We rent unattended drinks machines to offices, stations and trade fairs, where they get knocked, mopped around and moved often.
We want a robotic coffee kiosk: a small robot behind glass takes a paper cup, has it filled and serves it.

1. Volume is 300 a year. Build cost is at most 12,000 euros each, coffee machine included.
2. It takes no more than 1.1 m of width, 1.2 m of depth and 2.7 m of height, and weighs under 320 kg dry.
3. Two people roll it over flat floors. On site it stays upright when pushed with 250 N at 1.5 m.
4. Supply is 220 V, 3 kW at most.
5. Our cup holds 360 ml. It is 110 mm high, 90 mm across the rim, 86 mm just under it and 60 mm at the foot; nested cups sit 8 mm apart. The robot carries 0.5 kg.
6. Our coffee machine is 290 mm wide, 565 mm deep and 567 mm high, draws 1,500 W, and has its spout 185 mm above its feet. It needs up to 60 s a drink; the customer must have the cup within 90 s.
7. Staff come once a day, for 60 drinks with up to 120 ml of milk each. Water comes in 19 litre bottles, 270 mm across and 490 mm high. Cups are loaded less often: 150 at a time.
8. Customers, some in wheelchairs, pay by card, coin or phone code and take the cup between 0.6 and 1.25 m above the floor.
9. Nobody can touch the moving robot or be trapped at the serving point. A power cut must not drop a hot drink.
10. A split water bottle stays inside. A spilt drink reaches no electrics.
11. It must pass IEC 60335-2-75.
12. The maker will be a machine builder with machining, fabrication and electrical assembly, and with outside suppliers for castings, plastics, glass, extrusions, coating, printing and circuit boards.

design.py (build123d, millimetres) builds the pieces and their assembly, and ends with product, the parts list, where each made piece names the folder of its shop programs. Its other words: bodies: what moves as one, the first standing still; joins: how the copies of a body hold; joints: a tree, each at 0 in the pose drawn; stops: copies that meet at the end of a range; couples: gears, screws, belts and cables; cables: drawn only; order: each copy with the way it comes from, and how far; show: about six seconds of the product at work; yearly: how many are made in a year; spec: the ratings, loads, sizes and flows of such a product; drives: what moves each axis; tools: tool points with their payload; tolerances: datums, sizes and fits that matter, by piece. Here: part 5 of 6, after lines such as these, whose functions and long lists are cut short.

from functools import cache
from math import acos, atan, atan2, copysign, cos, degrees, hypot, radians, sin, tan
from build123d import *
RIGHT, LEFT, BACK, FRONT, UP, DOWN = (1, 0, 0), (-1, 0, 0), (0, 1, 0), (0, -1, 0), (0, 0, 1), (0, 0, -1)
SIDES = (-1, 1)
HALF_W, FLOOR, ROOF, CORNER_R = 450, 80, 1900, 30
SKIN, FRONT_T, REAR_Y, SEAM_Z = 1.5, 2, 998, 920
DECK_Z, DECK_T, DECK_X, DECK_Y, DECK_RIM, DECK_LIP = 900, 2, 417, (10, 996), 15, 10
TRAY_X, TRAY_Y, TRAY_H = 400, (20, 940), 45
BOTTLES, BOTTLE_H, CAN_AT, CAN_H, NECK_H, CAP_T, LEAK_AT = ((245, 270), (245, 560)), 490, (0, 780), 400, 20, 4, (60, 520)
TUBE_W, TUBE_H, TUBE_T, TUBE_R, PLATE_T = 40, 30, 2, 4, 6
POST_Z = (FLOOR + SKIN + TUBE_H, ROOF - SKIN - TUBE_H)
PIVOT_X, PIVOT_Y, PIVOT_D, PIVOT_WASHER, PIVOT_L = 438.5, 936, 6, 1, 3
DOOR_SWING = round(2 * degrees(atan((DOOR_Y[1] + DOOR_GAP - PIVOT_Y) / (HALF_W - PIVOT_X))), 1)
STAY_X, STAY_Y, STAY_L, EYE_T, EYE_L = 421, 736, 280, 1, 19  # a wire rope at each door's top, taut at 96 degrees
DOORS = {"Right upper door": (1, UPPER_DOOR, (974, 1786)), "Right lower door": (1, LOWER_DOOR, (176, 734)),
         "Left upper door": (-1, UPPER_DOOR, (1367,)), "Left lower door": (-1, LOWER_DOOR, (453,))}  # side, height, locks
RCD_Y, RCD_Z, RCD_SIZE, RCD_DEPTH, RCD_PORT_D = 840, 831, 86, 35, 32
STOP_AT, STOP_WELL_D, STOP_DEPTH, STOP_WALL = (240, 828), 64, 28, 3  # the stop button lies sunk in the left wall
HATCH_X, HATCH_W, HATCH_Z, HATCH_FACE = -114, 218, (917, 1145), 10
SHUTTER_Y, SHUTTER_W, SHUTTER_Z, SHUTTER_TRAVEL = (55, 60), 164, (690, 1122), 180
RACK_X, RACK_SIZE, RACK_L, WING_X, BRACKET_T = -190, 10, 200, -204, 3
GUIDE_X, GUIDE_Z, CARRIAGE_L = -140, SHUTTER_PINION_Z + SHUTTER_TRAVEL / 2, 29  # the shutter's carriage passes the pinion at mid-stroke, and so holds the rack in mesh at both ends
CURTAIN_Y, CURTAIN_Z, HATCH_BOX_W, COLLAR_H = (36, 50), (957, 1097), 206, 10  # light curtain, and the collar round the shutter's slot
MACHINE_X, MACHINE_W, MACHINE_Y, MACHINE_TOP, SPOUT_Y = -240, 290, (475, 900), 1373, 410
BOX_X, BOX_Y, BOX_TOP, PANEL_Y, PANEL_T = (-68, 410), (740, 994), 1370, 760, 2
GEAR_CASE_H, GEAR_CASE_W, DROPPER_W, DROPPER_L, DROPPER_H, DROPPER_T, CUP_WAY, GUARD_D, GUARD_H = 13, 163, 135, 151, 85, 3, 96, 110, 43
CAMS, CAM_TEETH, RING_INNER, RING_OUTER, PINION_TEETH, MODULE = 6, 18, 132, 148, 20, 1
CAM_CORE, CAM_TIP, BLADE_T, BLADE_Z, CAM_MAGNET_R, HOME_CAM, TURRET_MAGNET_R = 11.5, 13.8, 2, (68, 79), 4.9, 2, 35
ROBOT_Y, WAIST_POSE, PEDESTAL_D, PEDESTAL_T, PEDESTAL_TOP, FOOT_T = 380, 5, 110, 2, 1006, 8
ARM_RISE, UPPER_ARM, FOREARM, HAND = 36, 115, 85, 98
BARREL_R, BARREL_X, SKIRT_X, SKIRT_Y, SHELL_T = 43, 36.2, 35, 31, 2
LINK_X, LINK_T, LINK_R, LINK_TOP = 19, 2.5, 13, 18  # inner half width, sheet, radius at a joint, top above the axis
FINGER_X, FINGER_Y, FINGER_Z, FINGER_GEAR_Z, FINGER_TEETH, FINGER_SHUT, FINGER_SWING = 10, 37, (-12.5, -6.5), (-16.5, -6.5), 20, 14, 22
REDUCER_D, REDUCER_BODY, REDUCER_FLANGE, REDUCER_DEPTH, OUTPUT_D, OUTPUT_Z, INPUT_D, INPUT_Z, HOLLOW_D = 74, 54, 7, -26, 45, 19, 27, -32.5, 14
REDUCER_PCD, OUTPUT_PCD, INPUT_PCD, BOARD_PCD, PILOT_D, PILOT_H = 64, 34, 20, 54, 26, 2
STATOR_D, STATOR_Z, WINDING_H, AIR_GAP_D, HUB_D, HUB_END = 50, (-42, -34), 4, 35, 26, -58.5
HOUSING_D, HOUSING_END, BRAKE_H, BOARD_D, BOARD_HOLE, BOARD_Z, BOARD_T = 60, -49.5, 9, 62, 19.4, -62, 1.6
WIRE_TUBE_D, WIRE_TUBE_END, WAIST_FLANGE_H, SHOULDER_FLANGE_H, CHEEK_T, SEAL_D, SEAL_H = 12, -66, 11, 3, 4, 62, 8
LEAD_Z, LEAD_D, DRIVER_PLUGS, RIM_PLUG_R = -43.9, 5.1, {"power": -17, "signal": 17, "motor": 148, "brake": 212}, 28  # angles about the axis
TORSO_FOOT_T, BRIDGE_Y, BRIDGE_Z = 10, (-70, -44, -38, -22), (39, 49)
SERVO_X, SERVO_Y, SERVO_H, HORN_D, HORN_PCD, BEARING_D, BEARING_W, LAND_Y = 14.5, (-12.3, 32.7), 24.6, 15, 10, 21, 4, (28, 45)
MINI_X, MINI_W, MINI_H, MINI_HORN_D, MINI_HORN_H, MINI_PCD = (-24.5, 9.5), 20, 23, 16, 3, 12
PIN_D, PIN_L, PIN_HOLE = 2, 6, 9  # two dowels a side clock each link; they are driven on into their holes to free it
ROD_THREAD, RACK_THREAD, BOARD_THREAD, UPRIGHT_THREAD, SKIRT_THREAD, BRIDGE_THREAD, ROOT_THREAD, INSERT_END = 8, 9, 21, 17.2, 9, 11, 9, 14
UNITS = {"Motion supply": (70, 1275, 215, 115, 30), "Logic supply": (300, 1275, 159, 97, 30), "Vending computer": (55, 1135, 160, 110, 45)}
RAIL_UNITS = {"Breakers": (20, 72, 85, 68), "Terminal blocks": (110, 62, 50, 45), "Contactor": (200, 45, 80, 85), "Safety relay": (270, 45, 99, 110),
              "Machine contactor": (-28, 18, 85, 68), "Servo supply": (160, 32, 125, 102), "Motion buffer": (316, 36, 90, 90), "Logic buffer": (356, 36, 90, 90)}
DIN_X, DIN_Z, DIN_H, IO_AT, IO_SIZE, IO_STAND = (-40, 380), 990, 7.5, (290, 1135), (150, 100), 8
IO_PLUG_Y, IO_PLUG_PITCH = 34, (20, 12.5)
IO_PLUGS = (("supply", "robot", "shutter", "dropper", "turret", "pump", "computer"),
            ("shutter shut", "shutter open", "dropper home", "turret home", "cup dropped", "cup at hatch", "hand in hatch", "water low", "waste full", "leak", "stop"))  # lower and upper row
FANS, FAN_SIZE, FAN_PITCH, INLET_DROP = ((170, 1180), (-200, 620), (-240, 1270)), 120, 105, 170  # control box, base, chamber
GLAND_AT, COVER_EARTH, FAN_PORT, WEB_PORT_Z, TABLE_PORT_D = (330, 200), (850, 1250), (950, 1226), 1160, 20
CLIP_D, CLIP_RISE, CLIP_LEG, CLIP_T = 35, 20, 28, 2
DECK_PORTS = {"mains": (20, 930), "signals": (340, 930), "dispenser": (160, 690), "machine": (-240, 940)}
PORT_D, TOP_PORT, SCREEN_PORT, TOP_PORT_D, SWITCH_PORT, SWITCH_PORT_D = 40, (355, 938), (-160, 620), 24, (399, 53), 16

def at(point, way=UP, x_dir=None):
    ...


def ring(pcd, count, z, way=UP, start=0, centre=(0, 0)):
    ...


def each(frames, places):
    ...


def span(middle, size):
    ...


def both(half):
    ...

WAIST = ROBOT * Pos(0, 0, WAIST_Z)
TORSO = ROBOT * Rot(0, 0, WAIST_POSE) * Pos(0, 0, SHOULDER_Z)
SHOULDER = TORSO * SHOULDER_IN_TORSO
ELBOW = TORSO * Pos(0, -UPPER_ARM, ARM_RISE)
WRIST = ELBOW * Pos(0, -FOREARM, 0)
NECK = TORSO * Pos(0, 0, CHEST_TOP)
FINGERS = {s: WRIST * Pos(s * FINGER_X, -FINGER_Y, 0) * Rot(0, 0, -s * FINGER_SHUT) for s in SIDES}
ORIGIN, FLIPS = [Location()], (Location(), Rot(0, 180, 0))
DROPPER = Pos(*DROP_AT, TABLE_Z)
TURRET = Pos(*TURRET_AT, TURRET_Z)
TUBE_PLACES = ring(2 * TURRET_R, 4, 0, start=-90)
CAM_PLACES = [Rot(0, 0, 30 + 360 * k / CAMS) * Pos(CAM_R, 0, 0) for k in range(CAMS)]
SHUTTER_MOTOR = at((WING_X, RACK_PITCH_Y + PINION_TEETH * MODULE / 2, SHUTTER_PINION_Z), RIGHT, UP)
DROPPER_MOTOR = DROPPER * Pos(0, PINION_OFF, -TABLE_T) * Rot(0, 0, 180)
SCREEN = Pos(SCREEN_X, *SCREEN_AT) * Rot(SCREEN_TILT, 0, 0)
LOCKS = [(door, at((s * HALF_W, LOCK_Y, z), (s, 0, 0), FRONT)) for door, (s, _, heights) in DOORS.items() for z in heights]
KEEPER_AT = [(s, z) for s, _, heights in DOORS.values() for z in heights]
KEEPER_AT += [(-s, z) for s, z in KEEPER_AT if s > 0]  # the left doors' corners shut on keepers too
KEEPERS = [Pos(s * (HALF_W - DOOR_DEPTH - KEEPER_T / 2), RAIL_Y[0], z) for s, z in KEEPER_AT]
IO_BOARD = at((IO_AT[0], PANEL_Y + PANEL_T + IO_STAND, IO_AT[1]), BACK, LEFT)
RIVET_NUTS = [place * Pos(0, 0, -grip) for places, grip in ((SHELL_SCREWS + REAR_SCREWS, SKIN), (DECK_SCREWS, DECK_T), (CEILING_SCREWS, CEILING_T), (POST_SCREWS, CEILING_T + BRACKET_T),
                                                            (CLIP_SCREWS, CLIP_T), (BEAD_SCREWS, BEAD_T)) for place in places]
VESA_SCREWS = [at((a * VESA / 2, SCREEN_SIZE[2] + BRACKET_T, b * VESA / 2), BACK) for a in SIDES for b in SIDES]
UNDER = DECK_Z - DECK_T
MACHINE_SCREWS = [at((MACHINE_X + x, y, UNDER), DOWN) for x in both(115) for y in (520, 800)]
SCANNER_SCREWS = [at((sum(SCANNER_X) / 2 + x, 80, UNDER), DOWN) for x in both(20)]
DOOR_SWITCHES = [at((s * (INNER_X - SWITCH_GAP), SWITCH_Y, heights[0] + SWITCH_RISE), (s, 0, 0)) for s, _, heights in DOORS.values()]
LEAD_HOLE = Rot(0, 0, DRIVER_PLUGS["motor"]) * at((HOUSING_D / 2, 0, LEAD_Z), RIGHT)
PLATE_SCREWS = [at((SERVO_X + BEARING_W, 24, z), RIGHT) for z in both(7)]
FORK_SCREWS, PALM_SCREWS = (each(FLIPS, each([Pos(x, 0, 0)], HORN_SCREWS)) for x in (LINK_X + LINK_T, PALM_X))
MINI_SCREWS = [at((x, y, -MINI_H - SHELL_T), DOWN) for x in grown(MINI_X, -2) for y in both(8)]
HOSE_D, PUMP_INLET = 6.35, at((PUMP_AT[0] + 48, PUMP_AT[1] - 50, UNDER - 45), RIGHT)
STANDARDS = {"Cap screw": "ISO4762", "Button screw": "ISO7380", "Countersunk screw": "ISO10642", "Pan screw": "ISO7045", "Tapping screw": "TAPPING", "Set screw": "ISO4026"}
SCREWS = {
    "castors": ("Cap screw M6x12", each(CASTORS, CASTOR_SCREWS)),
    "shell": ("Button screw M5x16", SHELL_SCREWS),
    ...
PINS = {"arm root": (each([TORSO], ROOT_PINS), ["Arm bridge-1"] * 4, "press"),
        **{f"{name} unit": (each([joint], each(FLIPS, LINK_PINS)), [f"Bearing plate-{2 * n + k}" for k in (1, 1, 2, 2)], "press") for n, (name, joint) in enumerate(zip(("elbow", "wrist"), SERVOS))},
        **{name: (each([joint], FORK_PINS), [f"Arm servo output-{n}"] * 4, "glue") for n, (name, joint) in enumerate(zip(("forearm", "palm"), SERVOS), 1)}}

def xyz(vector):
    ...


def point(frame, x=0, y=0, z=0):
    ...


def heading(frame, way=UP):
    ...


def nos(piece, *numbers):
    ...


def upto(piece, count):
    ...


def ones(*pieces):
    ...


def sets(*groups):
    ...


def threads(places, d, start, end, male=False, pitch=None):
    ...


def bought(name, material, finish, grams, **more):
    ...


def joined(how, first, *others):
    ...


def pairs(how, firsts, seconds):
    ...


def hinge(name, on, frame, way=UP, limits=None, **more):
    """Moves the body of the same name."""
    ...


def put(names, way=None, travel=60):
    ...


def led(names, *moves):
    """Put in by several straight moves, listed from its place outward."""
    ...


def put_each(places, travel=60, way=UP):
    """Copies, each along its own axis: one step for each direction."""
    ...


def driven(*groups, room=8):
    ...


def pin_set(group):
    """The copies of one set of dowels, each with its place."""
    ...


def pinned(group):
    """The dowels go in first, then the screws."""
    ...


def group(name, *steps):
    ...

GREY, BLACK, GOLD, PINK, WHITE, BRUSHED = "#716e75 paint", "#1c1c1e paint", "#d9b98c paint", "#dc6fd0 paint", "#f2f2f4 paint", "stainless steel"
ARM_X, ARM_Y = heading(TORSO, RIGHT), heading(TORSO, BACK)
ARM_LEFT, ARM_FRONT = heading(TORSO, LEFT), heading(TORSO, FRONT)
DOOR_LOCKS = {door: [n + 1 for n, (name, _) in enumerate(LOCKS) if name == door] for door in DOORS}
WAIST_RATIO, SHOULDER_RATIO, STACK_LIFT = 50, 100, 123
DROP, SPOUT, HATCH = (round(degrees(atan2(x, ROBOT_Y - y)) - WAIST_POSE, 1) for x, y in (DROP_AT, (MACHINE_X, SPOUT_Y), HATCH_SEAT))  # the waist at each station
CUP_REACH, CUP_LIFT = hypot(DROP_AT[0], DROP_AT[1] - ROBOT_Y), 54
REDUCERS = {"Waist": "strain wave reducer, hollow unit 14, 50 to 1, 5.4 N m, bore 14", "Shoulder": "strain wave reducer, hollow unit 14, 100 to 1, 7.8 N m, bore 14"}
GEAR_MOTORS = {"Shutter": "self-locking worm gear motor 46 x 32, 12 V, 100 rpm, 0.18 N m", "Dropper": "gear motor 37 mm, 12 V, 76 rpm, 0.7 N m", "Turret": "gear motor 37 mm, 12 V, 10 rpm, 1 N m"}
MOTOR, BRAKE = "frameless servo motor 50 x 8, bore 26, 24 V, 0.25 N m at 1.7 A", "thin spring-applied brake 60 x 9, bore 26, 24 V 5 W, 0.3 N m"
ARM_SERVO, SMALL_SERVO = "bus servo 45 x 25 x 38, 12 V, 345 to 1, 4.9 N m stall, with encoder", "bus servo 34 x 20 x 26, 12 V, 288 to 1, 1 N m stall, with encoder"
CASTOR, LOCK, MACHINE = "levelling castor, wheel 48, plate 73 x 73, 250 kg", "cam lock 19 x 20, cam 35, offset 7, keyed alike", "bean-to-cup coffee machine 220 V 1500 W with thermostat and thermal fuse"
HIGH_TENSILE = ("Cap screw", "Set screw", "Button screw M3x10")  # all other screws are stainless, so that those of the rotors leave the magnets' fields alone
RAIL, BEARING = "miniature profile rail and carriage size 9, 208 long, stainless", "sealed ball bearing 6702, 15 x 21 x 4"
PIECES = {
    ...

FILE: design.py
    **{f"{use} motor shaft": bought(name, "steel", "steel", 4.3 if use == "Shutter" else 7) for use, name in GEAR_MOTORS.items()},
    "Cup": bought("paper cup 90 mm, 360 ml", "paper", "white paper", 11, prop=True),
    **{f"{place} cup stack": bought(f"{count} paper cups 90 mm", "paper", "white paper", 11 * count, prop=True) for place, count in (("Front", 55), ("Right", 25), ("Left", 22))},
    "Sugar sachets": bought("stack of sugar sachets", "paper", "white paper", 400, prop=True),
    "Creamer sachets": bought("stack of creamer sachets", "paper", "white paper", 450, prop=True),
    "Code scanner": bought("code scanner 5 V 2 W, USB", "ABS", "#c9c9ce plastic", 260, threads=threads(SCANNER_SCREWS, 4, DECK_T, INSERT_END)),
    "Coffee machine": bought(MACHINE, "steel and ABS", "#e6e6ea paint", 15000, threads=threads(MACHINE_SCREWS, 5, DECK_T, 14)),
    "Machine screen": bought(MACHINE, "glass", "#2a2a30 plastic", 220),
    "Machine door": bought(MACHINE, "ABS", "#3a3a3e plastic", 60),
    "Bean hopper": bought(MACHINE, "SAN", "#3c383a plastic", 190),
    "Hopper lid": bought(MACHINE, "ABS", "#c9c9ce plastic", 90),
    "Screen": bought("open-frame monitor 15.6 inch, 12 V 10 W, VESA 75", "steel and glass", "#26262b plastic", 1500, threads=threads(VESA_SCREWS, 4, BRACKET_T, 10)),
    "Motion supply": bought("enclosed mains power supply 24 V 350 W with mounting ears", "aluminium", "aluminium", 760),
    "Logic supply": bought("enclosed mains power supply 12 V 150 W with mounting ears", "aluminium", "aluminium", 420),
    "Vending computer": bought("fanless vending computer 12 V 15 W, CAN, USB, 4G", "aluminium", "black anodised aluminium", 750),
    "Top-hat rail": bought("top-hat rail 35 x 7.5, EN 60715", "steel", "zinc steel", 140),
    "Breakers": bought("four miniature circuit breakers 230 V, C10, 2 x C6 and C2", "PA6", "white plastic", 440),
    "Terminal blocks": bought("twelve double-deck rail terminals 2.5 mm2 with fuses and earth", "PA6", "grey plastic", 130),
    "Contactor": bought("contactor 2 poles 20 A, coil 12 V", "PA6", "dark grey plastic", 340),
    "Machine contactor": bought("modular contactor 2 poles 230 V 20 A, coil 12 V", "PA6", "white plastic", 130),
    "Safety relay": bought("two-channel safety relay 12 V for two zones, contacts 6 A, off-delay 0.5 s", "PA6", "yellow plastic", 320),
    "Servo supply": bought("rail DC converter 24 V to 12 V 120 W, limited to 10 A", "aluminium", "aluminium", 510),
    "Motion buffer": bought("capacitor buffer module 24 V 15 A, 200 J", "PA6", "grey plastic", 280),
    "Logic buffer": bought("capacitor buffer module 12 V 15 A, 200 J, with signal contact", "PA6", "grey plastic", 280),
    "Stop button": bought("emergency stop button 22 mm, two break contacts", "PA6", "red plastic", 55, threads=threads(ORIGIN, 22, 0, 14, True, 1)),
    "Stop button nut": bought("panel nut M22 x 1", "PA6", "black plastic", 3, threads=threads(ORIGIN, 22, STOP_WALL, STOP_WALL + 6, pitch=1)),
    "Water pump": bought("diaphragm water pump 12 V 24 W with pressure switch", "PP and steel", "black plastic", 620),
    "Hose tee": bought("push-fit stem tee for 1/4 inch hose", "acetal", "white plastic", 8),
    "Check valve": bought("push-fit check valve for 1/4 inch hose, with a stub of hose in its outlet", "acetal", "white plastic", 12),
    "Water bottle": bought("water bottle 19 litres", "PC", "#9cc8ee plastic", 750, prop=True),
    "Waste can": bought("canister 20 litres", "HDPE", "white plastic", 950, prop=True),
    "Grounds bin": bought("waste bin 40 litres", "PP", "dark grey plastic", 1300, prop=True),
    "Milk refrigerator": bought("milk refrigerator 8 litres, 220 V 60 W, with serial temperature probe", "steel and ABS", "black plastic", 6000),
    "Pillar": bought("hexagon pillar M4 x 85, tapped at both ends", "aluminium", "aluminium", 19, threads=threads([at((0, 0, 0), DOWN), at((0, 0, DROPPER_H))], 4, 0, 10)),
    "Pedestal dowel": {"bought": "ISO2338 5x16"},
    "Upright dowel": {"bought": "ISO2338 3x10"},
    "Bridge dowel": {"bought": "ISO2338 3x8"},
    "Link dowel": {"bought": f"ISO2338 {PIN_D}x{PIN_L}"},
    "Lip seal": bought("rotary shaft seal 45 x 62 x 8, type A, nbr", "rubber NBR", "black rubber", 16),
    **{f"{use} reducer": bought(name, "alloy steel", "grey steel", 483) for use, name in REDUCERS.items()},
    **{f"{use} reducer output": bought(name, "bearing steel", "bright steel", 142, threads=threads(ring(OUTPUT_PCD, 8, OUTPUT_Z), 3, 0, 4.5)) for use, name in REDUCERS.items()},
    **{f"{use} reducer input": bought(name, "alloy steel", "bright steel", 74, threads=threads(ring(INPUT_PCD, 6, INPUT_Z, DOWN), 3, 0, 4.5)) for use, name in REDUCERS.items()},
    "Motor stator": bought(MOTOR, "laminated steel and copper", "copper", 84),
    "Motor rotor": bought(MOTOR, "steel and neodymium", "nickel", 32.5),
    "Motor magnet ring": bought("encoder magnet ring 26 x 33 x 5, 46 poles on its face", "bonded ferrite", "dark grey plastic", 6),
    "Output magnet ring": bought("encoder magnet ring 12 x 18 x 4, diametral", "neodymium", "nickel", 4.2),
    "Tube bush": bought("plain bearing sleeve 12 x 14 x 6, polymer", "acetal", "white plastic", 0.35),
    "Long spacer": bought("spacer 2.7 x 5 x 12.5", "brass", "brass", 1.5),
    "Short spacer": bought("spacer 2.7 x 5 x 3.5", "brass", "brass", 0.4),
    "Brake": bought(BRAKE, "steel", "blackened steel", 105),
    "Brake disc": bought(BRAKE, "steel", "steel", 14),
    "Small servo": bought(SMALL_SERVO, "PBT and steel", "black plastic", 21, threads=threads(MINI_SCREWS, 2, SHELL_T, SHELL_T + 5)),
    "Small servo horn": bought(SMALL_SERVO, "aluminium", "aluminium", 2, threads=threads(ring(MINI_PCD, 4, MINI_HORN_H), 2, 0, 5)),
    "Face display": bought("colour display 2.8 inch with serial bus, 12 V 1 W", "glass", "black plastic", 22),
    "Arm servo": bought(ARM_SERVO, "aluminium and steel", "black anodised aluminium", 62, threads=threads(each(FLIPS, PLATE_SCREWS), 3, BEARING_W, BEARING_W + 5)),
    "Arm servo output": bought(ARM_SERVO, "aluminium", "aluminium", 13, threads=threads(FORK_SCREWS, 2, LINK_T, LINK_T + 6.5)),
    "Bearing outer ring": bought(BEARING, "bearing steel", "bright steel", 2),
    "Bearing inner ring": bought(BEARING, "bearing steel", "bright steel", 1.4),
    "Finger washer": bought("washer 3.2 x 12 x 1", "stainless steel", BRUSHED, 0.8),
    **{kind: {"bought": f"{STANDARDS[kind.rsplit(' ', 1)[0]]} {kind.rsplit(' ', 1)[1]}", **({} if kind.startswith(HIGH_TENSILE) else {"material": "stainless steel"})} for kind, _ in SCREWS.values()},
}

BODIES = {
    "cabinet": ones("Lower shell"),
    **{door.lower(): [f"{door}-1", *nos("Lock barrel", *locks), *nos("Lock nut", *locks), *nos("Clinch stud", n, n + 9), f"Stay eye-{n}", f"Earth lug-{n + 5}", *nos("Stud nut", n, n + 9),
                      *{"Right upper door": ones("Side pane"), "Left upper door": ones("Door liner")}.get(door, [])] for n, (door, locks) in enumerate(DOOR_LOCKS.items(), 1)},
    **{f"lock {n}": [f"Lock plug-{n}"] + (nos("Key", n - 4) if n > 4 else []) for n in range(1, len(LOCKS) + 1)},
    "shutter": ones("Shutter", "Shutter flag", "Rack", "Carriage", "Magnet") + sets("carriage", "rack"),
    "shutter pinion": ones("Shutter motor shaft", "Pinion") + sets("shutter pinion"),
    "dropper": ["Dropper motor shaft-1", "Pinion-2"] + sets("dropper pinion"),
    "ring gear": ones("Ring gear"),
    **{f"cam {n}": nos("Scroll cam", n) + (["Magnet-2"] if n == HOME_CAM + 1 else []) for n in range(1, CAMS + 1)},
    "turret": ones("Turret motor shaft", "Turret hub", "Carousel", "Tube plate", "Top plate") + upto("Cup tube", 4) + nos("Magnet", 3, 4, 5, 6) + sets("turret hub"),
    **{name.lower(): ones(name) for name in ("Front cup stack", "Right cup stack", "Left cup stack", "Cup")},
    "waist rotor": ones("Waist reducer input", "Rotor hub", "Motor rotor", "Motor magnet ring", "Tube bush") + sets("waist hub"),
    "torso": ones("Waist reducer output", "Waist flange", "Waist wire tube", "Output magnet ring", "Torso foot", "Torso upright", "Shoulder reducer", "Brake")
             + upto("Upright dowel", 2) + upto("Torso shell", 2) + upto("Short spacer", 3) + ["Motor housing-2", "Lead bush-2", "Motor stator-2", "Driver board-2"]
             + sets("torso foot", "upright", "torso shells", "shoulder reducer", "shoulder board"),
    "shoulder rotor": ["Shoulder reducer input-1", "Rotor hub-2", "Motor rotor-2", "Motor magnet ring-2", "Tube bush-2", "Brake disc-1"] + sets("shoulder hub"),
    "upper arm": ones("Shoulder reducer output", "Shoulder flange", "Shoulder wire tube", "Shoulder cheek", "Arm bridge", "Bridge dowel", "Upper arm", "Chest", "Left cheek cover",
                      "Right cheek cover", "Small servo", "Arm servo") + ["Output magnet ring-2"] + upto("Shoulder cap", 2) + upto("Bearing plate", 2) + upto("Bearing outer ring", 2)
                 + sets("cheek", "bridge", "arm root", "chest", "cheek covers", "neck servo", "elbow plates", "elbow unit") + [*pin_set("arm root"), *pin_set("elbow unit")],
    "head": ones("Small servo horn", "Head", "Crest", "Visor", "Face display") + sets("head"),
    "forearm": ones("Arm servo output", "Forearm") + ["Arm servo-2"] + upto("Bearing inner ring", 2) + nos("Bearing plate", 3, 4) + nos("Bearing outer ring", 3, 4)
               + sets("forearm", "wrist plates", "wrist unit") + [*pin_set("forearm"), *pin_set("wrist unit")],
    "hand": ones("Palm", "Palm lid", "Finger sleeve", "Finger washer") + ["Arm servo output-2", "Small servo-2"] + nos("Bearing inner ring", 3, 4) + sets("palm", "grip servo", "finger pivot", "palm lid") + [*pin_set("palm")],
    "right finger": ["Small servo horn-2", "Right finger-1", "Finger pad-2"] + sets("finger"),
    "left finger": ones("Left finger", "Finger pad"),
}

FRONT_POSTS, REAR_POSTS = ones("Left front post", "Right front post"), upto("Rear post", 2)
JOINS = [
    # The frame is MIG-welded in a jig; the shells are stitch-welded to it
    *[j for post in FRONT_POSTS for j in joined("weld", post, *nos("Cross rail", 1, 3), "Deck rail-1")],
    *[j for post in REAR_POSTS for j in joined("weld", post, *nos("Cross rail", 2, 4), "Deck rail-2")],
    *[j for n in (1, 2) for j in joined("weld", f"Cross rail-{n}", *upto("Long rail", 3))],
    *[j for rail in ("Cross rail-4", "Sign rail-1") for j in joined("weld", rail, *upto("Roof rail", 2), "Screen rail-1")],
    *joined("weld", "Cross rail-3", *upto("Roof rail", 2)),
    *pairs("weld", nos("Long rail", 4, 5, 4, 5), FRONT_POSTS + REAR_POSTS),
    *[j for n in (4, 5) for j in joined("weld", f"Long rail-{n}", *upto("Bearer", 3))],
    *joined("weld", "Robot plate-1", *upto("Bearer", 2)),
    *pairs("weld", upto("Castor plate", 4), nos("Long rail", 1, 2, 1, 2)),
    *pairs("weld", upto("Keeper", len(KEEPERS)), [FRONT_POSTS[side > 0] for side, _ in KEEPER_AT]),
    *[j for tab in ("Pivot tab", "Stay tab") for j in pairs("weld", upto(tab, 4), [REAR_POSTS[side > 0] for side, _, _ in DOORS.values()])],
    ["Shutter bracket-1", "Deck rail-1", "weld"],
    *joined("weld", "Lower shell-1", *FRONT_POSTS, *REAR_POSTS, *nos("Cross rail", 1, 2), "Switch guard-1"),
    *joined("weld", "Upper shell-1", *REAR_POSTS, *nos("Cross rail", 3, 4)),
    *pairs("weld", ones("Front panel") * 8, upto("Weld stud", 8)),  # stud welds
    # TIG
    *joined("weld", "Plinth-1", *upto("Plinth cap", 2), *upto("Sign foot", 3)),
    *pairs("weld", ones("Sign face", "Sign back", "Sign back"), ones("Sign band", "Sign band", "Sign face")),
    *joined("weld", "Screen post-1", *ones("Post flange", "Screen bracket")),
    ["Dispenser table-1", "Dispenser column-1", "weld"],
    *joined("weld", "Leak tray-1", *upto("Tray end", 2), "Fridge stand-1"),
    *joined("weld", "Pedestal tube-1", *ones("Pedestal foot", "Pedestal shelf")),
    # Polyurethane or foam tape
    *joined("glue", "Front panel-1", *ones("Front pane", "Recess")),
    ["Hatch frame-1", "Front pane-1", "glue"],
    *pairs("glue", ones("Side pane", "Door liner", "Rear liner", "Light panel", "Ornament"), ones("Right upper door", "Left upper door", "Rear panel", "Ceiling", "Sign face")),
    *joined("glue", "Deck-1", *ones("Hatch seat", "Drop seat", "Slot collar")),
    *joined("glue", "Ceiling-1", *ones("Spot light", "Rear cornice"), *upto("Side cornice", 2)),
    *pairs("glue", upto("Glazing tape", 2) + upto("Setting block", 2), upto("Glazing bead", 2) + ones("Deck rail") * 2),
    *pairs("glue", ones("Column trim", "Stop well"), ones("Dispenser column", "Lower shell")),
    # Acrylic cement, epoxy or retaining compound
    *joined("glue", "Ornament-1", *ones("Ornament cup", "Ornament band", "Ornament lid", "Heart")),
    *pairs("glue", ones("Top plate", "Turret hub", "Shutter flag"), ones("Tube plate", "Carousel", "Shutter")),
    *pairs("glue", upto("Magnet", 6), ["Shutter-1", f"Scroll cam-{HOME_CAM + 1}"] + ones("Carousel") * 4),
    *[j for n in range(6) for j in joined("glue", f"Rack band-{n + 1}", *nos("Rack rod", *range(n // 3 * 4 + 1, n // 3 * 4 + 5)))],
    *pairs("glue", upto("Motor stator", 2) + upto("Lead bush", 2), upto("Motor housing", 2) * 2),
    *pairs("glue", upto("Bearing inner ring", 4), nos("Arm servo output", 1, 1, 2, 2)),
    *pairs("glue", upto("Motor rotor", 2) + upto("Motor magnet ring", 2) + ones("Brake disc"), nos("Rotor hub", 1, 2, 1, 2, 2)),
    *pairs("glue", ones("Waist wire tube", "Shoulder wire tube") * 2, ones("Waist flange", "Shoulder flange") + upto("Output magnet ring", 2)),
    *pairs("glue", upto("Shoulder cap", 2) + upto("Finger pad", 2), ones("Left cheek cover", "Right cheek cover", "Left finger", "Right finger")),
    *joined("glue", "Visor-1", *ones("Head", "Face display")),
    *joined("glue", "Palm-1", *pin_set("palm")),
    # Self-clinching and blind fasteners, dowels, bearings and catches
    *pairs("press", upto("Clinch nut M5", 12), ones("Sign face") * 3 + ones("Control plate") * 3 + ones("Dispenser column") * 4 + ones("Shutter bracket") * 2),
    *pairs("press", upto("Stand-off", 4) + upto("Clinch nut M4", 18), ones("Control plate") * 12 + ones("Deck") * 4 + ones("Rear panel") * 6),
    *pairs("press", upto("Clinch stud", 13), ones(*DOORS, "Deck", "Lower shell", "Rear panel", "Control cover", "Service cover", *DOORS)),
    *pairs("crimp", upto("Rivet nut", len(RIVET_NUTS)), [tube for tubes, count in ((FRONT_POSTS, 3), (REAR_POSTS, 4), (upto("Bearer", 3) + upto("Roof rail", 2), 3), (ones("Screen rail"), 2), (upto("Bearer", 3), 1), (FRONT_POSTS, 3))
                                                         for tube in tubes for _ in range(count)]),
    *joined("press", "Pedestal foot-1", *upto("Pedestal dowel", 2)),
    *joined("press", "Torso foot-1", *upto("Upright dowel", 2)),
    *pairs("press", ones("Bridge dowel", "Lip seal"), ones("Arm bridge", "Seal cap")),
    *pairs("press", upto("Bearing outer ring", 4), upto("Bearing plate", 4)),
    *pairs("press", upto("Tube bush", 2) + ones("Hose tee") + upto("Check valve", 2), upto("Rotor hub", 2) + ones("Water pump") + ones("Hose tee") * 2),
    *[j for name, (_, seats, how) in PINS.items() for j in pairs(how, pin_set(name), seats)],
    ["O-ring-1", "Seal cap-1", "press"],  # it is stretched by 1% on the floor of its groove
    ["Crest-1", "Head-1", "snap"],
    *joined("snap", "Top-hat rail-1", *ones(*RAIL_UNITS)),
    # What lifts off
    *joined("rests", "Carousel-1", *upto("Cup tube", 4)),
    *pairs("rests", ones("Top plate") * 4, upto("Cup tube", 4)),
    *pairs("rests", ones("Leak tray") * 3, upto("Long rail", 3)),
    *joined("rests", "Leak tray-1", *upto("Water bottle", 2), *ones("Waste can", "Grounds bin", "Leak sensor", "Splash wall", "Splash panel")),
    *pairs("rests", upto("Water switch", 2) + ones("Waste switch", "Milk refrigerator", "Drop sleeve"), upto("Water bottle", 2) + ones("Waste can", "Fridge stand", "Drop seat")),
    *joined("rests", "Deck-1", *ones("Sugar sachets", "Creamer sachets")),
]

# These are screwed up on the bench, and their dowels' holes reamed through both; the outer piece's are then opened to the slip fit, and the set stays together
REAMED_TOGETHER = [["Torso upright", "Torso foot"], ["Upper arm", "Arm bridge"], ["Upper arm", "Bearing plate"], ["Forearm", "Bearing plate"]]

JOINTS = [
    hinge("waist", "cabinet", WAIST, UP, (-160, 160), moves="torso"),
    hinge("shoulder", "torso", TORSO, LEFT, (-60, 90), moves="upper arm"),
    hinge("elbow", "upper arm", ELBOW, RIGHT, (0, 130), moves="forearm"),
    hinge("wrist", "forearm", WRIST, LEFT, (-100, 100), moves="hand"),
    hinge("grip", "hand", FINGERS[1], UP, (0, FINGER_SWING), moves="right finger"),
    hinge("left finger", "hand", FINGERS[-1], UP, (-FINGER_SWING, 0)),
    hinge("neck", "upper arm", NECK, UP, (-45, 45), moves="head"),
    hinge("waist rotor", "cabinet", WAIST),
    hinge("shoulder rotor", "torso", TORSO, LEFT),
    {"name": "shutter", "type": "slide", "on": "cabinet", "moves": "shutter", "at": [GUIDE_X, SHUTTER_Y[0], GUIDE_Z], "axis": DOWN, "range": [0, SHUTTER_TRAVEL]},
    hinge("shutter pinion", "cabinet", SHUTTER_MOTOR),
    hinge("dropper", "cabinet", DROPPER_MOTOR),
    hinge("ring gear", "cabinet", DROPPER),
    *[hinge(f"cam {n + 1}", "cabinet", DROPPER * place) for n, place in enumerate(CAM_PLACES)],
    hinge("turret", "cabinet", TURRET, after={"front cup stack": STACK_LIFT}),
    *[{"name": f"{place} cup stack", "type": "slide", "on": "turret", "moves": f"{place} cup stack", "at": point(TURRET * TUBE_PLACES[n]), "axis": UP, "range": [0, STACK_LIFT], "lifts_off": True}
      for place, n in (("front", 0), ("right", 1), ("left", 3))],
    {"name": "cup", "type": "turn-slide", "on": "cabinet", "moves": "cup", "at": point(WAIST), "axis": UP, "range": {"slide": [0, CUP_LIFT], "turn": [SPOUT - DROP, 0]}, "after": {"cup.slide": CUP_LIFT}, "loose": True},
    *[hinge(door.lower(), "cabinet", Pos(side * PIVOT_X, PIVOT_Y, z[0]), (0, 0, side), (0, DOOR_SWING), after={f"lock {n}": 90 for n in DOOR_LOCKS[door]}) for door, (side, z, _) in DOORS.items()],
    *[hinge(f"lock {n + 1}", door.lower(), Pos(place.position), RIGHT, (0, 90), holds_by=[f"Lock plug-{n + 1}", f"Lock barrel-{n + 1}"]) for n, (door, place) in enumerate(LOCKS)],
]

COUPLES = [
    {"follows": "waist rotor", "drive": "waist", "ratio": -WAIST_RATIO, "between": ones("Waist reducer input", "Waist reducer output"), "unit": True},
    {"follows": "shoulder rotor", "drive": "shoulder", "ratio": -SHOULDER_RATIO, "between": ones("Shoulder reducer input", "Shoulder reducer output"), "unit": True},
    {"follows": "left finger", "drive": "grip", "ratio": -1, "between": ones("Left finger", "Right finger")},
    {"follows": "shutter pinion", "drive": "shutter", "ratio": degrees(2 / (PINION_TEETH * MODULE)), "between": ones("Pinion", "Rack")},
    {"follows": "ring gear", "drive": "dropper", "ratio": -PINION_TEETH / RING_OUTER, "between": ["Ring gear-1", "Pinion-2"]},
    *[{"follows": f"cam {n}", "drive": "ring gear", "ratio": RING_INNER / CAM_TEETH, "between": [f"Scroll cam-{n}", "Ring gear-1"]} for n in range(1, CAMS + 1)],
]

STOPS = [
    *[{"joint": "shutter", "at": end, "between": ["Carriage-1", stop]} for end, stop in zip((SHUTTER_TRAVEL, 0), sets("stops"))],
    *[{"joint": door.lower(), "at": 0, "between": [f"{door}-1", f"Keeper-{locks[0]}"]} for door, locks in DOOR_LOCKS.items()],
    # A door's wire rope comes taut 7 degrees before it meets the shell, and takes the hand's force
    *[{"joint": door.lower(), "at": DOOR_SWING, "between": [f"{door}-1", "Upper shell-1" if "upper" in door else "Lower shell-1"]} for door in DOORS],
]

# Peaks are those at each driver's current limit. The controller keeps the arm to paths between the stations; it has no power unless the shutter is shut.
DRIVE_LIST = [
    {"joint": "waist", "by": ones("Motor stator", "Motor rotor"), "rated": 5.4, "peak": 13, "speed": 90},
    {"joint": "shoulder", "by": ["Motor stator-2", "Motor rotor-2"], "rated": 7.8, "peak": 26, "speed": 60, "brake": True},
    {"joint": "elbow", "by": ones("Arm servo", "Arm servo output"), "rated": 1.6, "peak": 4.9, "speed": 90},
    {"joint": "wrist", "by": ["Arm servo-2", "Arm servo output-2"], "rated": 1.6, "peak": 4.9, "speed": 90},
    {"joint": "grip", "by": ["Small servo-2", "Small servo horn-2"], "rated": 0.3, "peak": 1, "speed": 40},
    {"joint": "neck", "by": ones("Small servo", "Small servo horn"), "rated": 0.3, "peak": 1, "speed": 90},
    {"joint": "shutter", "by": ones("Shutter motor", "Shutter motor shaft"), "rated": 18, "peak": 35, "speed": 83},  # the worm holds it without power
    {"joint": "dropper", "by": ones("Dropper motor", "Dropper motor shaft"), "rated": 0.7, "peak": 0.85, "speed": 390},
    {"joint": "turret", "by": ones("Turret motor", "Turret motor shaft"), "rated": 1, "peak": 1.5, "speed": 48},
]


def drive_module(n, use, frame):
    """Reducer, motor and hub, built on the bench."""
    out, back = heading(frame), heading(frame, DOWN)
    return [
        group(f"{use} stator", put(f"Motor housing-{n}"), put(f"Lead bush-{n}", heading(frame * LEAD_HOLE), 15), put(f"Motor stator-{n}", out)),
        group(f"{use} rotor", put(f"Rotor hub-{n}"), put(f"Motor rotor-{n}", back), put(f"Tube bush-{n}", back, 15)),
        group(f"{use} output", put(f"{use} flange-1"), put(f"{use} wire tube-1", back, 100)),
        group(f"{use} gear", put(ones(f"{use} reducer", f"{use} reducer output", f"{use} reducer input")), put(f"@{use} rotor", back), *driven(f"{use.lower()} hub"), put(f"@{use} stator", back)),
    ]

def servo_unit(n, joint):
    """A servo between its two plates and bearings."""
    sides = ((2 * n - 1, ARM_X), (2 * n, ARM_LEFT))
    return [
        *[group(f"plate {k}", put(f"Bearing plate-{k}"), put([f"Bearing outer ring-{k}", f"Bearing inner ring-{k}"], way, 10)) for k, way in sides],
        group(joint, put([f"Arm servo-{n}", f"Arm servo output-{n}"]), *[put(f"@plate {k}", way, 20) for k, way in sides], *driven(f"{joint} plates")),
    ]


def hang_door(n, door):
    """Pivots and cams are fitted from inside, through the open rear."""
    side, z, heights = DOORS[door]
    locks, rear, clear = DOOR_LOCKS[door], (0, 900, 0), z[1] - 150
    out, inward = (side, 0, 0), (-side, 0, 0)
    lining = {"Right upper door": "Side pane-1", "Left upper door": "Door liner-1"}.get(door)
    return [
        group(door, put(f"{door}-1"), put(nos("Clinch stud", n, n + 9), UP), *([put(lining, inward)] if lining else []), put(nos("Lock barrel", *locks), out), put(nos("Lock nut", *locks), inward),
              put([f"Stay eye-{n}", f"Earth lug-{n + 5}"], DOWN), put(nos("Stud nut", n, n + 9), DOWN)),
        led(f"Pivot washer-{n}", (0, 0, 10), (side * 40, 0, 0)), put(f"@{door}", out),
        *[led(f"Pivot screw-{2 * n - 1 + k}", (0, 0, clear - z[k]), (-side * 60, 0, 0), rear) for k in (0, 1)],
        *[led(f"Lock plug-{lock}", (-side * 30, 0, 0), (0, 0, clear - height), (0, 760, 0), (-side * 10, 0, 0), (0, 140, 0)) for lock, height in zip(locks, heights)],
    ]


ORDER = [
    # The welded body
    put(nos("Cross rail", 1, 2)), put(upto("Long rail", 3), UP), put(upto("Castor plate", 4), DOWN), put(FRONT_POSTS + REAR_POSTS, UP),
    put(nos("Long rail", 4, 5), UP, 1000), put(upto("Deck rail", 2), UP, 1000), put(upto("Bearer", 3), UP, 1000), put("Robot plate-1", UP),
    group("shutter bracket", put("Shutter bracket-1"), put(nos("Clinch nut M5", 11, 12), FRONT, 10)), put("@shutter bracket", BACK, 20),
    put(nos("Cross rail", 3, 4), UP), put(upto("Roof rail", 2), UP), put("Sign rail-1", UP), put("Screen rail-1", UP), *put_each({f"Keeper-{n}": at((0, 0, 0), (side, 0, 0)) for n, (side, _) in enumerate(KEEPER_AT, 1)}),
    put(upto("Pivot tab", 4) + upto("Stay tab", 4), FRONT, 20),
    *put_each(dict(zip(upto("Rivet nut", len(RIVET_NUTS)), RIVET_NUTS)), 20),
    put("Lower shell-1", DOWN, 900), put("Switch guard-1", RIGHT), put("Upper shell-1", UP, 1000), put("Clinch stud-6", RIGHT), *driven("shell"),
    put("Earth lug-2", LEFT), put("Stud nut-6", LEFT), put("Switch grommet-1", LEFT, 10), put(nos("Stay eye", 5, 6, 7, 8) + nos("Earth lug", 10, 11, 12, 13), DOWN), *driven("stays"),
    put(upto("Cable clip", 3), DOWN), *driven("clips"), put("Small grommet-6", LEFT, 10), put("Small grommet-7", RIGHT, 10),
    group("stop button", put("Stop well-1"), put("Stop button-1", LEFT, 90), put("Stop button nut-1", RIGHT)), put("@stop button", LEFT, 100),
    *[put([f"Castor-{n}", f"Castor wheel-{n}"], DOWN) for n in range(1, 5)], *driven("castors"),
    put("Mains switch-1", RIGHT), led(sets("rcd"), (-60, 0, 0), (0, 300, 0)),
    group("tray", put("Leak tray-1"), put("Tray end-1", FRONT), put("Tray end-2", BACK), put("Fridge stand-1", UP)), put("@tray", FRONT, 1000),
    # Roof
    group("plinth", put("Plinth-1"), put("Plinth cap-1", LEFT), put("Plinth cap-2", RIGHT), put(upto("Sign foot", 3), DOWN)),
    group("ornament", put("Ornament-1"), put(ones("Ornament cup", "Ornament band", "Ornament lid", "Heart"), FRONT)),
    group("sign", put("Sign face-1"), put(upto("Clinch nut M5", 3), UP, 10), put("Sign band-1", UP, 350), put("Sign back-1", BACK), put("@ornament", FRONT)),
    put("@plinth", UP), put("@sign", UP), *driven("sign", room=50),
    group("ceiling", put("Ceiling-1"), put("Light panel-1", UP), put(nos("Top grommet", 3, 4), UP, 10), put(ones("Spot light", "Rear cornice"), DOWN), put(upto("Side cornice", 2), DOWN)),
    led("@ceiling", (0, 0, -30), (0, -1100, 0)), *driven("ceiling"),
    # Deck
    group("controls", put("Control plate-1"), put(nos("Clinch nut M5", 4, 5, 6), UP, 10), put(upto("Clinch nut M4", 8) + upto("Stand-off", 4), FRONT, 20),
          put(ones(*UNITS, "Top-hat rail"), BACK), *driven("units"), put(ones(*RAIL_UNITS), BACK), put("IO board-1", BACK), *driven("io board")),
    group("dropper motor", put(ones("Dropper motor", "Dropper motor shaft"))),
    group("turret floor", put("Turret floor-1"), put(ones("Turret motor", "Turret motor shaft"), DOWN), *driven("turret motor"), put("Hall switch-4", UP), put("Sensor nut-4", DOWN)),
    group("carousel", put("Carousel-1"), put("Turret hub-1", DOWN), put(nos("Magnet", 3, 4, 5, 6), DOWN, 10)),
    group("tube plates", put("Tube plate-1"), put("Top plate-1", UP)),
    group("home cam", put(f"Scroll cam-{HOME_CAM + 1}"), put("Magnet-2", DOWN, 10)),
    group("dispenser", put("Dispenser column-1"), put(nos("Clinch nut M5", 7, 8, 9, 10), UP, 10), put("Dispenser table-1", UP), put("Column trim-1", FRONT, 10), put("Column grommet-1", FRONT, 10), put("Table grommet-1", UP, 10),
          put("@dropper motor", DOWN), *driven("dropper motor"), put("Hall switch-3", UP), put("Sensor nut-3", DOWN), put("Cup sensor-1", FRONT), put("Sensor nut-5", BACK),
          put("Dropper base-1", UP), put("Ring gear-1", UP), put("Pinion-2", UP), *driven("dropper pinion"),
          put([f"Scroll cam-{n + 1}" for n in range(CAMS) if n != HOME_CAM], UP, 100), put("@home cam", UP, 100), put("Dropper body-1", UP, 100), *driven("dropper"),
          put(upto("Pillar", 3), UP), *driven("pillar feet"), put("@turret floor", UP), *driven("turret floor"), put("@carousel", UP), *driven("turret hub"),
          put(upto("Cup tube", 4), UP), put(ones("Right cup stack", "Left cup stack"), UP, 500), put("Front cup stack-1", UP, 600), put("@tube plates", UP)),
    group("hatch seat", put("Hatch seat-1"), put("Cup sensor-2", UP), put("Sensor nut-6", DOWN)),
    group("control cover", put("Control cover-1"), put("Clinch stud-8", RIGHT), put("Earth lug-4", LEFT), put("Stud nut-8", LEFT), put("Top grommet-1", UP, 10), put("Top grommet-2", LEFT, 10)),
    group("deck", put("Deck-1"), put(nos("Clinch nut M4", 9, 10, 11, 12), UP, 10), put("Clinch stud-5", DOWN), put("Earth lug-1", UP), put("Stud nut-5", UP), put(upto("Deck grommet", 4) + upto("Small grommet", 5), UP, 10),
          put("@control cover", UP), led("@controls", (0, 0, 16), (0, 300, 0)), *driven("control box"),
          put("@dispenser", UP), *driven("column"), put("Code scanner-1", UP), *driven("scanner"),
          put(["@hatch seat"], UP), put(ones("Drop seat", "Slot collar"), UP), put("Drop sleeve-1", UP), put(upto("Rack rod", 8), UP), *driven("rods"),
          *[put(nos("Rack band", n, n + 3), UP, 350) for n in (1, 2, 3)], put(ones("Sugar sachets", "Creamer sachets"), UP, 450)),
    led("@deck", (0, 0, 10), (0, -1100, 0)), put(nos("Panel washer", *range(9, 15)), UP, 30), led(nos("Panel washer", 15, 16, 17), (0, 0, 40), (0, 250, 0)),
    put(sets("deck")[:6], UP, 30), led(sets("deck")[6:], (0, 0, 40), (0, 250, 0)), put("Deck drain-1", UP), put("Drain nut-1", DOWN),
    put("Water pump-1", DOWN), *driven("pump", room=130), put("Hose tee-1", RIGHT, 20), put("Check valve-1", FRONT, 20), put("Check valve-2", BACK, 20),
    led(ones("Coffee machine", "Machine screen", "Machine door", "Bean hopper", "Hopper lid"), (0, 0, 42), (0, 700, 0)), *driven("machine", room=130),
    *put_each(dict(zip(upto("Door switch", 4), DOOR_SWITCHES)), 40), *put_each(dict(zip(nos("Sensor nut", 7, 8, 9, 10), DOOR_SWITCHES)), 32, DOWN),
    group("screen", put("Screen post-1"), put("Post flange-1", UP), put("Screen bracket-1", DOWN), put("Screen-1", heading(SCREEN, FRONT)), *driven("screen")),
    led("@screen", (0, 0, -20), (0, -500, 0)), *driven("screen post", room=60),
    # Robot
    *drive_module(1, "Waist", WAIST), *drive_module(2, "Shoulder", SHOULDER), *servo_unit(1, "elbow"), *servo_unit(2, "wrist"),
    group("seal cap", put("Seal cap-1"), put("Lip seal-1", UP), put("O-ring-1", DOWN, 15)),
    group("face", put("Visor-1"), put("Face display-1", ARM_Y)),
    group("chest", put("Chest-1"), put(ones("Small servo", "Small servo horn"), UP), *driven("neck servo")),
    group("left cheek", put("Left cheek cover-1"), put("Shoulder cap-1", ARM_LEFT)), group("right cheek", put("Right cheek cover-1"), put("Shoulder cap-2", ARM_X)),
    group("left finger", put("Left finger-1"), put("Finger pad-1", UP)), group("right finger", put("Right finger-1"), put("Finger pad-2", UP)),
    group("hand", put("Palm-1"), put(["Small servo-2", "Small servo horn-2"], UP), put("Palm lid-1", UP), *driven("grip servo", "palm lid"),
          put("@right finger", DOWN), *driven("finger"), put("Finger sleeve-1", DOWN), put("@left finger", DOWN), put("Finger washer-1", DOWN), *driven("finger pivot")),
    group("upper arm", put("Arm bridge-1"), put("Bridge dowel-1", ARM_X), put("Shoulder cheek-1", ARM_X), *driven("bridge")),
    group("shoulder", put("Torso upright-1"), put("@Shoulder gear", ARM_LEFT), *driven("shoulder reducer"), put("Brake-1", ARM_LEFT), put("Brake disc-1", ARM_LEFT), put("Motor magnet ring-2", ARM_LEFT),
          put("@Shoulder output", ARM_X, 100), put("Output magnet ring-2", ARM_LEFT), put(upto("Short spacer", 3), ARM_LEFT), put("Driver board-2", ARM_LEFT), *driven("shoulder board")),
    group("robot", put("Pedestal tube-1"), put("Pedestal shelf-1", UP), put("Pedestal foot-1", DOWN), put(upto("Pedestal dowel", 2), DOWN),
          put("@Waist gear", DOWN, 130), *driven("waist reducer"), put("Motor magnet ring-1", DOWN), put("@Waist output", UP, 110), put("@seal cap", UP), *driven("seal cap"),
          put("Output magnet ring-1", DOWN), put(upto("Long spacer", 3), DOWN), put("Driver board-1", DOWN), *driven("waist board"),
          put("Torso foot-1", UP), *driven("torso foot"), put(upto("Upright dowel", 2), ARM_X), put("@shoulder", ARM_X, 100), *driven("upright"),
          put("Torso shell-1", ARM_FRONT), put("Torso shell-2", ARM_Y), *driven("torso shells"), put("@upper arm", ARM_X, 100), *driven("cheek"),
          put("@chest", ARM_FRONT, 150), *driven("chest"), put("Upper arm-1", ARM_FRONT), *pinned("arm root"), put("@left cheek", ARM_LEFT), put("@right cheek", ARM_X), *driven("cheek covers"),
          put("Head-1", UP), *driven("head"), put("Crest-1", UP), put("@face", ARM_FRONT),
          put("@elbow", ARM_FRONT, 80), *pinned("elbow unit"), put("Forearm-1", ARM_FRONT), *pinned("forearm"), put("@wrist", ARM_FRONT, 80), *pinned("wrist unit"), put("@hand", ARM_FRONT), *pinned("palm")),
    led("@robot", (0, 0, 120), (0, -600, 0)), *driven("pedestal", room=130), led("Cup-1", (0, 0, CUP_LIFT), (0, -120, 0)),
    # Shutter and front
    put(ones("Guide rail", "Carriage"), BACK, 20), *driven("guide rail", "stops"), put(upto("Hall switch", 2) + ["Door switch-5"], BACK, 40), put(nos("Sensor nut", 1, 2, 11), FRONT),
    put(ones("Shutter motor", "Shutter motor shaft"), LEFT), *driven("shutter motor"),
    group("shutter", put("Shutter-1"), put(ones("Magnet", "Shutter flag"), FRONT, 10), put("Rack-1", BACK), *driven("rack")), led("@shutter", (0, 0, -345), (40, 0, 0), (0, 100, 0), (-550, 0, 0)), *driven("carriage"),
    put("Pinion-1", RIGHT, 20), *driven("shutter pinion"),
    group("recess", put("Recess-1"), put("Payment terminal-1", FRONT, 110), *driven("terminal")),
    group("hatch box", put("Hatch box-1"), put("Hatch grommet-1", LEFT, 10), put(ones("Curtain receiver", "Curtain emitter"), FRONT), *driven("curtain")),
    *[step for n, inward in ((1, RIGHT), (2, LEFT)) for step in (group(f"bead {n}", put(f"Glazing bead-{n}"), put(f"Glazing tape-{n}", FRONT, 10)), put(f"@bead {n}", inward, 20))],
    *[led(sets("beads")[k:k + 3], (inward * 30, 0, 0), (0, -150, 0)) for k, inward in ((0, 1), (3, -1))], put(upto("Setting block", 2), FRONT, 20),
    group("front", put("Front panel-1"), put(upto("Weld stud", 8), BACK), put("Front pane-1", BACK), put("@recess", FRONT, 100), put("Hatch frame-1", FRONT), put("@hatch box", BACK)),
    put("@front", FRONT, 200), *[led(nuts, (0, 250, 0), (side * 100, 0, 0)) for side, nuts in zip(SIDES, (nos("Front nut", 1, 2, 3, 4), nos("Front nut", 5, 6, 7, 8)))],
    led(upto("Shutter guide", 2), (0, 15, 0), (-40, 0, 0), (0, 0, 500), (0, 120, 0), (-500, 0, 0)),
    led(sets("hatch"), (0, 20, 0), (-40, 0, 0), (0, 0, 500), (0, 120, 0), (-500, 0, 0)),
    # Stores, rear and doors
    *[group(f"bottle {n}", put(f"Water bottle-{n}"), put(f"Water switch-{n}", UP, BOTTLE_H)) for n in (1, 2)], group("can", put("Waste can-1"), put("Waste switch-1", UP, 100)),
    *[led(name, (0, 0, TRAY_H + 5), (side * 650, 0, 0)) for side, names in ((-1, ones("Milk refrigerator", "Grounds bin")), (1, ("Leak sensor-1", "@can", "Splash wall-1", "@bottle 1", "@bottle 2", "Splash panel-1"))) for name in names],
    group("rear", put("Rear panel-1"), put("Clinch stud-7", BACK), put(nos("Clinch nut M4", *range(13, 19)), FRONT, 10), put("Rear liner-1", FRONT), put(upto("Fan", len(FANS)), FRONT), *driven("fans"), put("Mains gland-1", BACK), put("Gland nut-1", FRONT),
          put("Earth lug-3", FRONT), put("Stud nut-7", FRONT)),
    *[step for n, door in enumerate(DOORS) for step in hang_door(n + 1, door)], put(upto("Key", 2), LEFT),
    put("@rear", BACK), put(upto("Panel washer", 8), BACK), *driven("rear panel"),
    group("service cover", put("Service cover-1"), put("Clinch stud-9", BACK), put("Earth lug-5", FRONT), put("Stud nut-9", FRONT)), put("@service cover", BACK), *driven("service cover"),
]


def cable(d, finish, *runs):
    """Each run is a body, a frame and corners in that frame. The corners are rounded to over three diameters."""
    corners = [(body, Vector(point(frame, *corner))) for body, frame, *points in runs for corner in points]
    ways = [(b - a).normalized() for (_, a), (_, b) in zip(corners, corners[1:])]
    through = [(*corners[0], ways[0])]
    for (body, corner), before, after in zip(corners[1:], ways, ways[1:]):
        leg = 3.1 * d * tan(radians(before.get_angle(after)) / 2)
        through += [(body, corner - before * leg, before), (body, corner + after * leg, after)]
    through.append((*corners[-1], ways[-1]))
    kept = through[:1] + [b for a, b in zip(through, through[1:]) if (b[1] - a[1]).length > 0.2]
    return {"d": d, "finish": finish, "through": [[body, xyz(place), xyz(way)] for body, place, way in kept]}


def fixed(d, *corners, finish="black rubber"):
    return cable(d, finish, ("cabinet", Location(), *corners))


def io_plug(name):
    """Where a plug stands on the IO board."""
    row = int(name in IO_PLUGS[1])
    return (IO_PLUGS[row].index(name) - (len(IO_PLUGS[row]) - 1) / 2) * IO_PLUG_PITCH[row], (2 * row - 1) * IO_PLUG_Y


def terminal(unit, dx, d, lane):
    """From a terminal in the control box back to the plane y = lane, in which that cable runs. On the IO board dx names the plug."""
    bend = 3.2 * d
    if unit == "IO board":
        x, y, z = point(IO_BOARD, *io_plug(dx), BOARD_T)
        return [(x, y, z), (x, lane, z)]
    if unit in UNITS:
        x, z, _, h, _ = UNITS[unit]
        y, z, bend = PANEL_Y + 24, z - h / 2 + 14, -bend - 2
    else:
        x, _, h, _ = RAIL_UNITS[unit]
        y, z = PANEL_Y + 24, DIN_Z + h / 2
    return [(x + dx, y, z), (x + dx, y, z + bend), (x + dx, lane, z + bend)]


def link(d, lane, start, end):
    return fixed(d, *terminal(*start, d, lane), *terminal(*end, d, lane)[::-1])


def trunk(slot, d, start, y):
    """From a terminal down through the signal port, and forward through the clips under the bearers as far as y."""
    r, turn = 2.6 * (slot + 0.5) ** 0.5, radians(137.5 * slot)
    dx, dy = r * cos(turn), r * sin(turn)
    x, lane, z = DECK_PORTS["signals"][0] + dx, DECK_PORTS["signals"][1] + dy, UNDER - TUBE_H - CLIP_RISE + dy
    corners = terminal(*start, d, lane)
    if abs(corners[-1][0] - x) < 7 * d:  # nearly over the port
        corners += [(corners[-1][0], lane, 1000), (x, lane, 950)]
    else:
        corners += [(x, lane, corners[-1][2])]
    return corners + [(x, lane, z), (x, y, z)]


def branch(slot, d, start, x, y, *corners, finish="black rubber"):
    """Leaves the trunk sideways at y, and goes on from x."""
    way = trunk(slot, d, start, y)
    return fixed(d, *way, (x, y, way[-1][2]), *corners, finish=finish)


def dispenser_lead(slot, d, name, dx, dy, z, *corners):
    x, y = DECK_PORTS["dispenser"][0] + dx, DECK_PORTS["dispenser"][1] + dy
    way = trunk(slot, d, ("IO board", name), 770)
    return fixed(d, *way, (x, 770, way[-1][2]), (x, y, way[-1][2]), (x, y, z), *corners)


def machine_line(dx, dy, z):
    """Up through the machine's port and into its back."""
    x, y = DECK_PORTS["machine"][0] + dx, DECK_PORTS["machine"][1] + dy
    return [(x, y, z), (x, MACHINE_Y[1], z)]


def top_lead(d, start, dx, *corners):
    x, y = TOP_PORT[0] + dx, TOP_PORT[1]
    way = terminal(*start, d, y)
    return fixed(d, *way, (x, y, way[-1][2]), (x, y, POST_Z[1] + 16), *corners, finish="#b8b8bc rubber")


def earth(dx, lug, *corners):
    """From the earth terminal to a lug of its own; the first corner gives its lane."""
    way = terminal("Terminal blocks", dx, 3, corners[0][1])
    return fixed(3, *way, (*corners[0][:2], way[-1][2]), *corners, point(lug, EYE_L + 20, 0, 2.7), point(lug, EYE_L, 0, 2.7), finish="green rubber")


def door_loop(door, eyes, drop, finish):
    """A stay or an earth braid hangs in a loop behind the shut door."""
    ends = [[point(eye, EYE_L, 0, 2.7), point(eye, EYE_L + 10, 0, 2.7), point(eye, EYE_L + 10, 0, drop)] for eye in eyes]
    return cable(2, finish, ("cabinet", Location(), *ends[0]), (door.lower(), Location(), *ends[1][::-1]))


def drive_leads(body, frame, brake):
    """From the winding, and from the brake, round the board's rim to the plugs on its outer side."""
    plug = ((RIM_LEAD_R, 0, PLUG_Z), (RIM_PLUG_R, 0, PLUG_Z))
    starts = {"motor": (STATOR_D / 2 - 1.6, LEAD_Z, 1.2, (-1.3, 0, 1.3)), **({"brake": (HOUSING_D / 2, HOUSING_END - 1.5, 1, both(0.75))} if brake else {})}
    return [cable(d, "red rubber", (body, frame * Rot(0, 0, DRIVER_PLUGS[name]) * Pos(0, y, 0), (r, 0, z), (RIM_LEAD_R, 0, z), *plug))
            for name, (r, z, d, cores) in starts.items() for y in cores]


def driver_plug(body, frame, name):
    """The last bend of a lead that comes along the drive to a plug of its board."""
    return body, frame * Rot(0, 0, DRIVER_PLUGS[name]), (RIM_LEAD_R, 0, PLUG_Z), (RIM_PLUG_R, 0, PLUG_Z)


def to_robot(slot, start, x, y):
    """From the trunk to a place under the pedestal."""
    way = trunk(slot, 1.5, start, ROBOT_Y + y)
    return "cabinet", Location(), *way, (x, ROBOT_Y + y, way[-1][2])


def waist_lead(slot, start, name):
    plug = driver_plug("cabinet", WAIST, name)
    x, y, _ = point(plug[1], RIM_LEAD_R)
    return cable(1.5, "black rubber", to_robot(slot, start, x, y - ROBOT_Y), plug)


def torso_lead(slot, start, y, finish, *runs):
    """Up the waist's hollow shaft, and along under the shoulder's motor."""
    return cable(1.5, finish, to_robot(slot, start, 0, y), ("torso", TORSO, (0, y, -RIM_LEAD_R)), *runs)


def servo_feed(slot, start, y):
    """On over the shoulder's board, through its hollow shaft and the chest, to the elbow servo."""
    beside = Pos(Vector(0.3, 0.9, 0.3) * y)
    return torso_lead(slot, start, y, "#d8d8dc rubber", ("torso", SHOULDER, (RIM_LEAD_R, y, WIRE_TUBE_END - 1.2), (0, y, WIRE_TUBE_END - 1.2)),
                      ("upper arm", TORSO * beside, (47.5, 0, 0), (47.5, 3, 24), (40.5, 6, 35), (40.5, 15, 46.5), (2, 15, 46.5)), ("upper arm", TORSO, (2 + y, -15, ARM_LEAD_Z), *to_elbow(2 + y)))


def to_elbow(x):
    """Between the bridge and the upper arm's web, and down to the back of the elbow servo."""
    return (x, BRIDGE_Y[0] - 3, ARM_LEAD_Z), (x, BRIDGE_Y[0] - 8, ARM_RISE + 4), (x, SERVO_Y[1] - UPPER_ARM, ARM_RISE + 4)


def twin(way, finish, *runs):
    """Two flat leads side by side, one for power and one for the bus."""
    return [cable(1.5, finish, *[(body, Pos(Vector(way) * offset) * frame, *corners) for body, frame, *corners in runs]) for offset in both(0.8)]


def servo_lead(x, before, after, frame, *corners, slack=0):
    """From the back of a servo over its top, to the next link. Its slack lies folded in the forearm, and is drawn out as the joint bends down."""
    rear, top = SERVO_Y[1], SERVO_H / 2 + 1.6
    return twin(ARM_X, "#d8d8dc rubber", (before, frame, (x, rear, 4), (x, rear + 6 + slack, 4), (x, rear + 6 + slack, top), (x, 2, top)), (after, frame, *corners))


PLUG_Z, LOW_RUN, MAINS_X, MAINS_Y = BOARD_Z - BOARD_T - 1.1, UNDER - 110, *DECK_PORTS["mains"]
MACHINE_PORT = DECK_PORTS["machine"]
RIM_LEAD_R, ARM_LEAD_Z, STAY_DROP, HOSE_Z = 34, BRIDGE_Z[1] + 1.25, (STAY_L - 27) / 2, PUMP_INLET.position.Z
CURTAIN_LEAD_X = span(HATCH_X, HATCH_BOX_W - 12)
# The electrics
#   220 V, 14 A: gland, residual-current mains switch, breakers; from these the coffee machine (C10, through the machine contactor), both supplies (C6, for their inrush) and the refrigerator (C2).
#     Deck, shell, rear panel, control cover, service cover and each door have an earth stud of their own; a copper braid bonds each door to the frame.
#   24 V, 14.6 A (10.8 A at all peaks): motion supply, motion buffer, contactor, terminals. Each driver board (DRV8313, 2.5 A peak) has a lead of its own, fused 4 A, on a 6.5 A plug, and runs its motor; the shoulder's switches the brake.
#   12 V, 10 A, servo supply, off that 24 V: one lead of 0.75 mm2 to the elbow servo. It is spliced on from there to wrist and grip, and back to neck and face display, so that a plug bears its own servo's current only.
#   12 V, 12.5 A (11.3 A at all peaks), logic supply and logic buffer. Always on: computer, payment terminal, screen, lights, fans, safety relay, IO board, the sensors, and the logic and encoders of both driver boards.
#     The scanner hangs on the computer's USB. The IO board's inputs: both ends of the shutter, dropper and turret home, two cups, light curtain, water low, waste full, leak, and the safety relay's stop signal.
#     A hand in the light curtain sends the shutter down again. Low water, a full can or a leak stops the pump and the sales.
#     The computer reads the refrigerator's probe by a serial lead; once the milk has passed 6 C, it sells no milk drink until the milk is changed.
#   12 V through the safety relay: the IO board's three DRV8871 (limited to 0.6 A for the shutter, 1.2 A for the dropper, 1.5 A for the turret) and its pump switch.
#   Safety relay, first zone: the stop button, the four door switches and the logic buffer's mains-good contact in series. It cuts the coffee machine and the IO board's motors at once, and drops the contactor 0.5 s later; the shoulder's brake then closes.
#     In that time the arm sets its cup down on the deck. The buffers give it the same time when the mains fail.
#   Second zone: the shutter's own safety switch. Unless it sees the shutter's flag at the top, the contactor is open and the robot has no power.
#   The computer talks to the IO board and the driver boards by CAN, and to the coffee machine by a serial lead; the IO board works the servos' bus. The robot's leads are flat: d is their thickness. Their plugs pass the 10 mm shafts.
CABLES = [
    fixed(8, (GLAND_AT[0], REAR_Y + 60, GLAND_AT[1]), (GLAND_AT[0], 945, GLAND_AT[1]), (GLAND_AT[0], 945, 770), (GLAND_AT[0], RCD_Y + 8, 770), (380, RCD_Y + 8, RCD_Z), (HALF_W + 3, RCD_Y + 8, RCD_Z)),
    fixed(8, (HALF_W + 3, RCD_Y - 8, RCD_Z), (400, RCD_Y - 8, RCD_Z), (370, RCD_Y - 8, LOW_RUN), (MAINS_X, RCD_Y - 8, LOW_RUN), (MAINS_X, MAINS_Y + 7, LOW_RUN), *terminal("Breakers", 0, 8, MAINS_Y + 7)[::-1]),
    link(8, 905, ("Breakers", 33), ("Machine contactor", 4)),
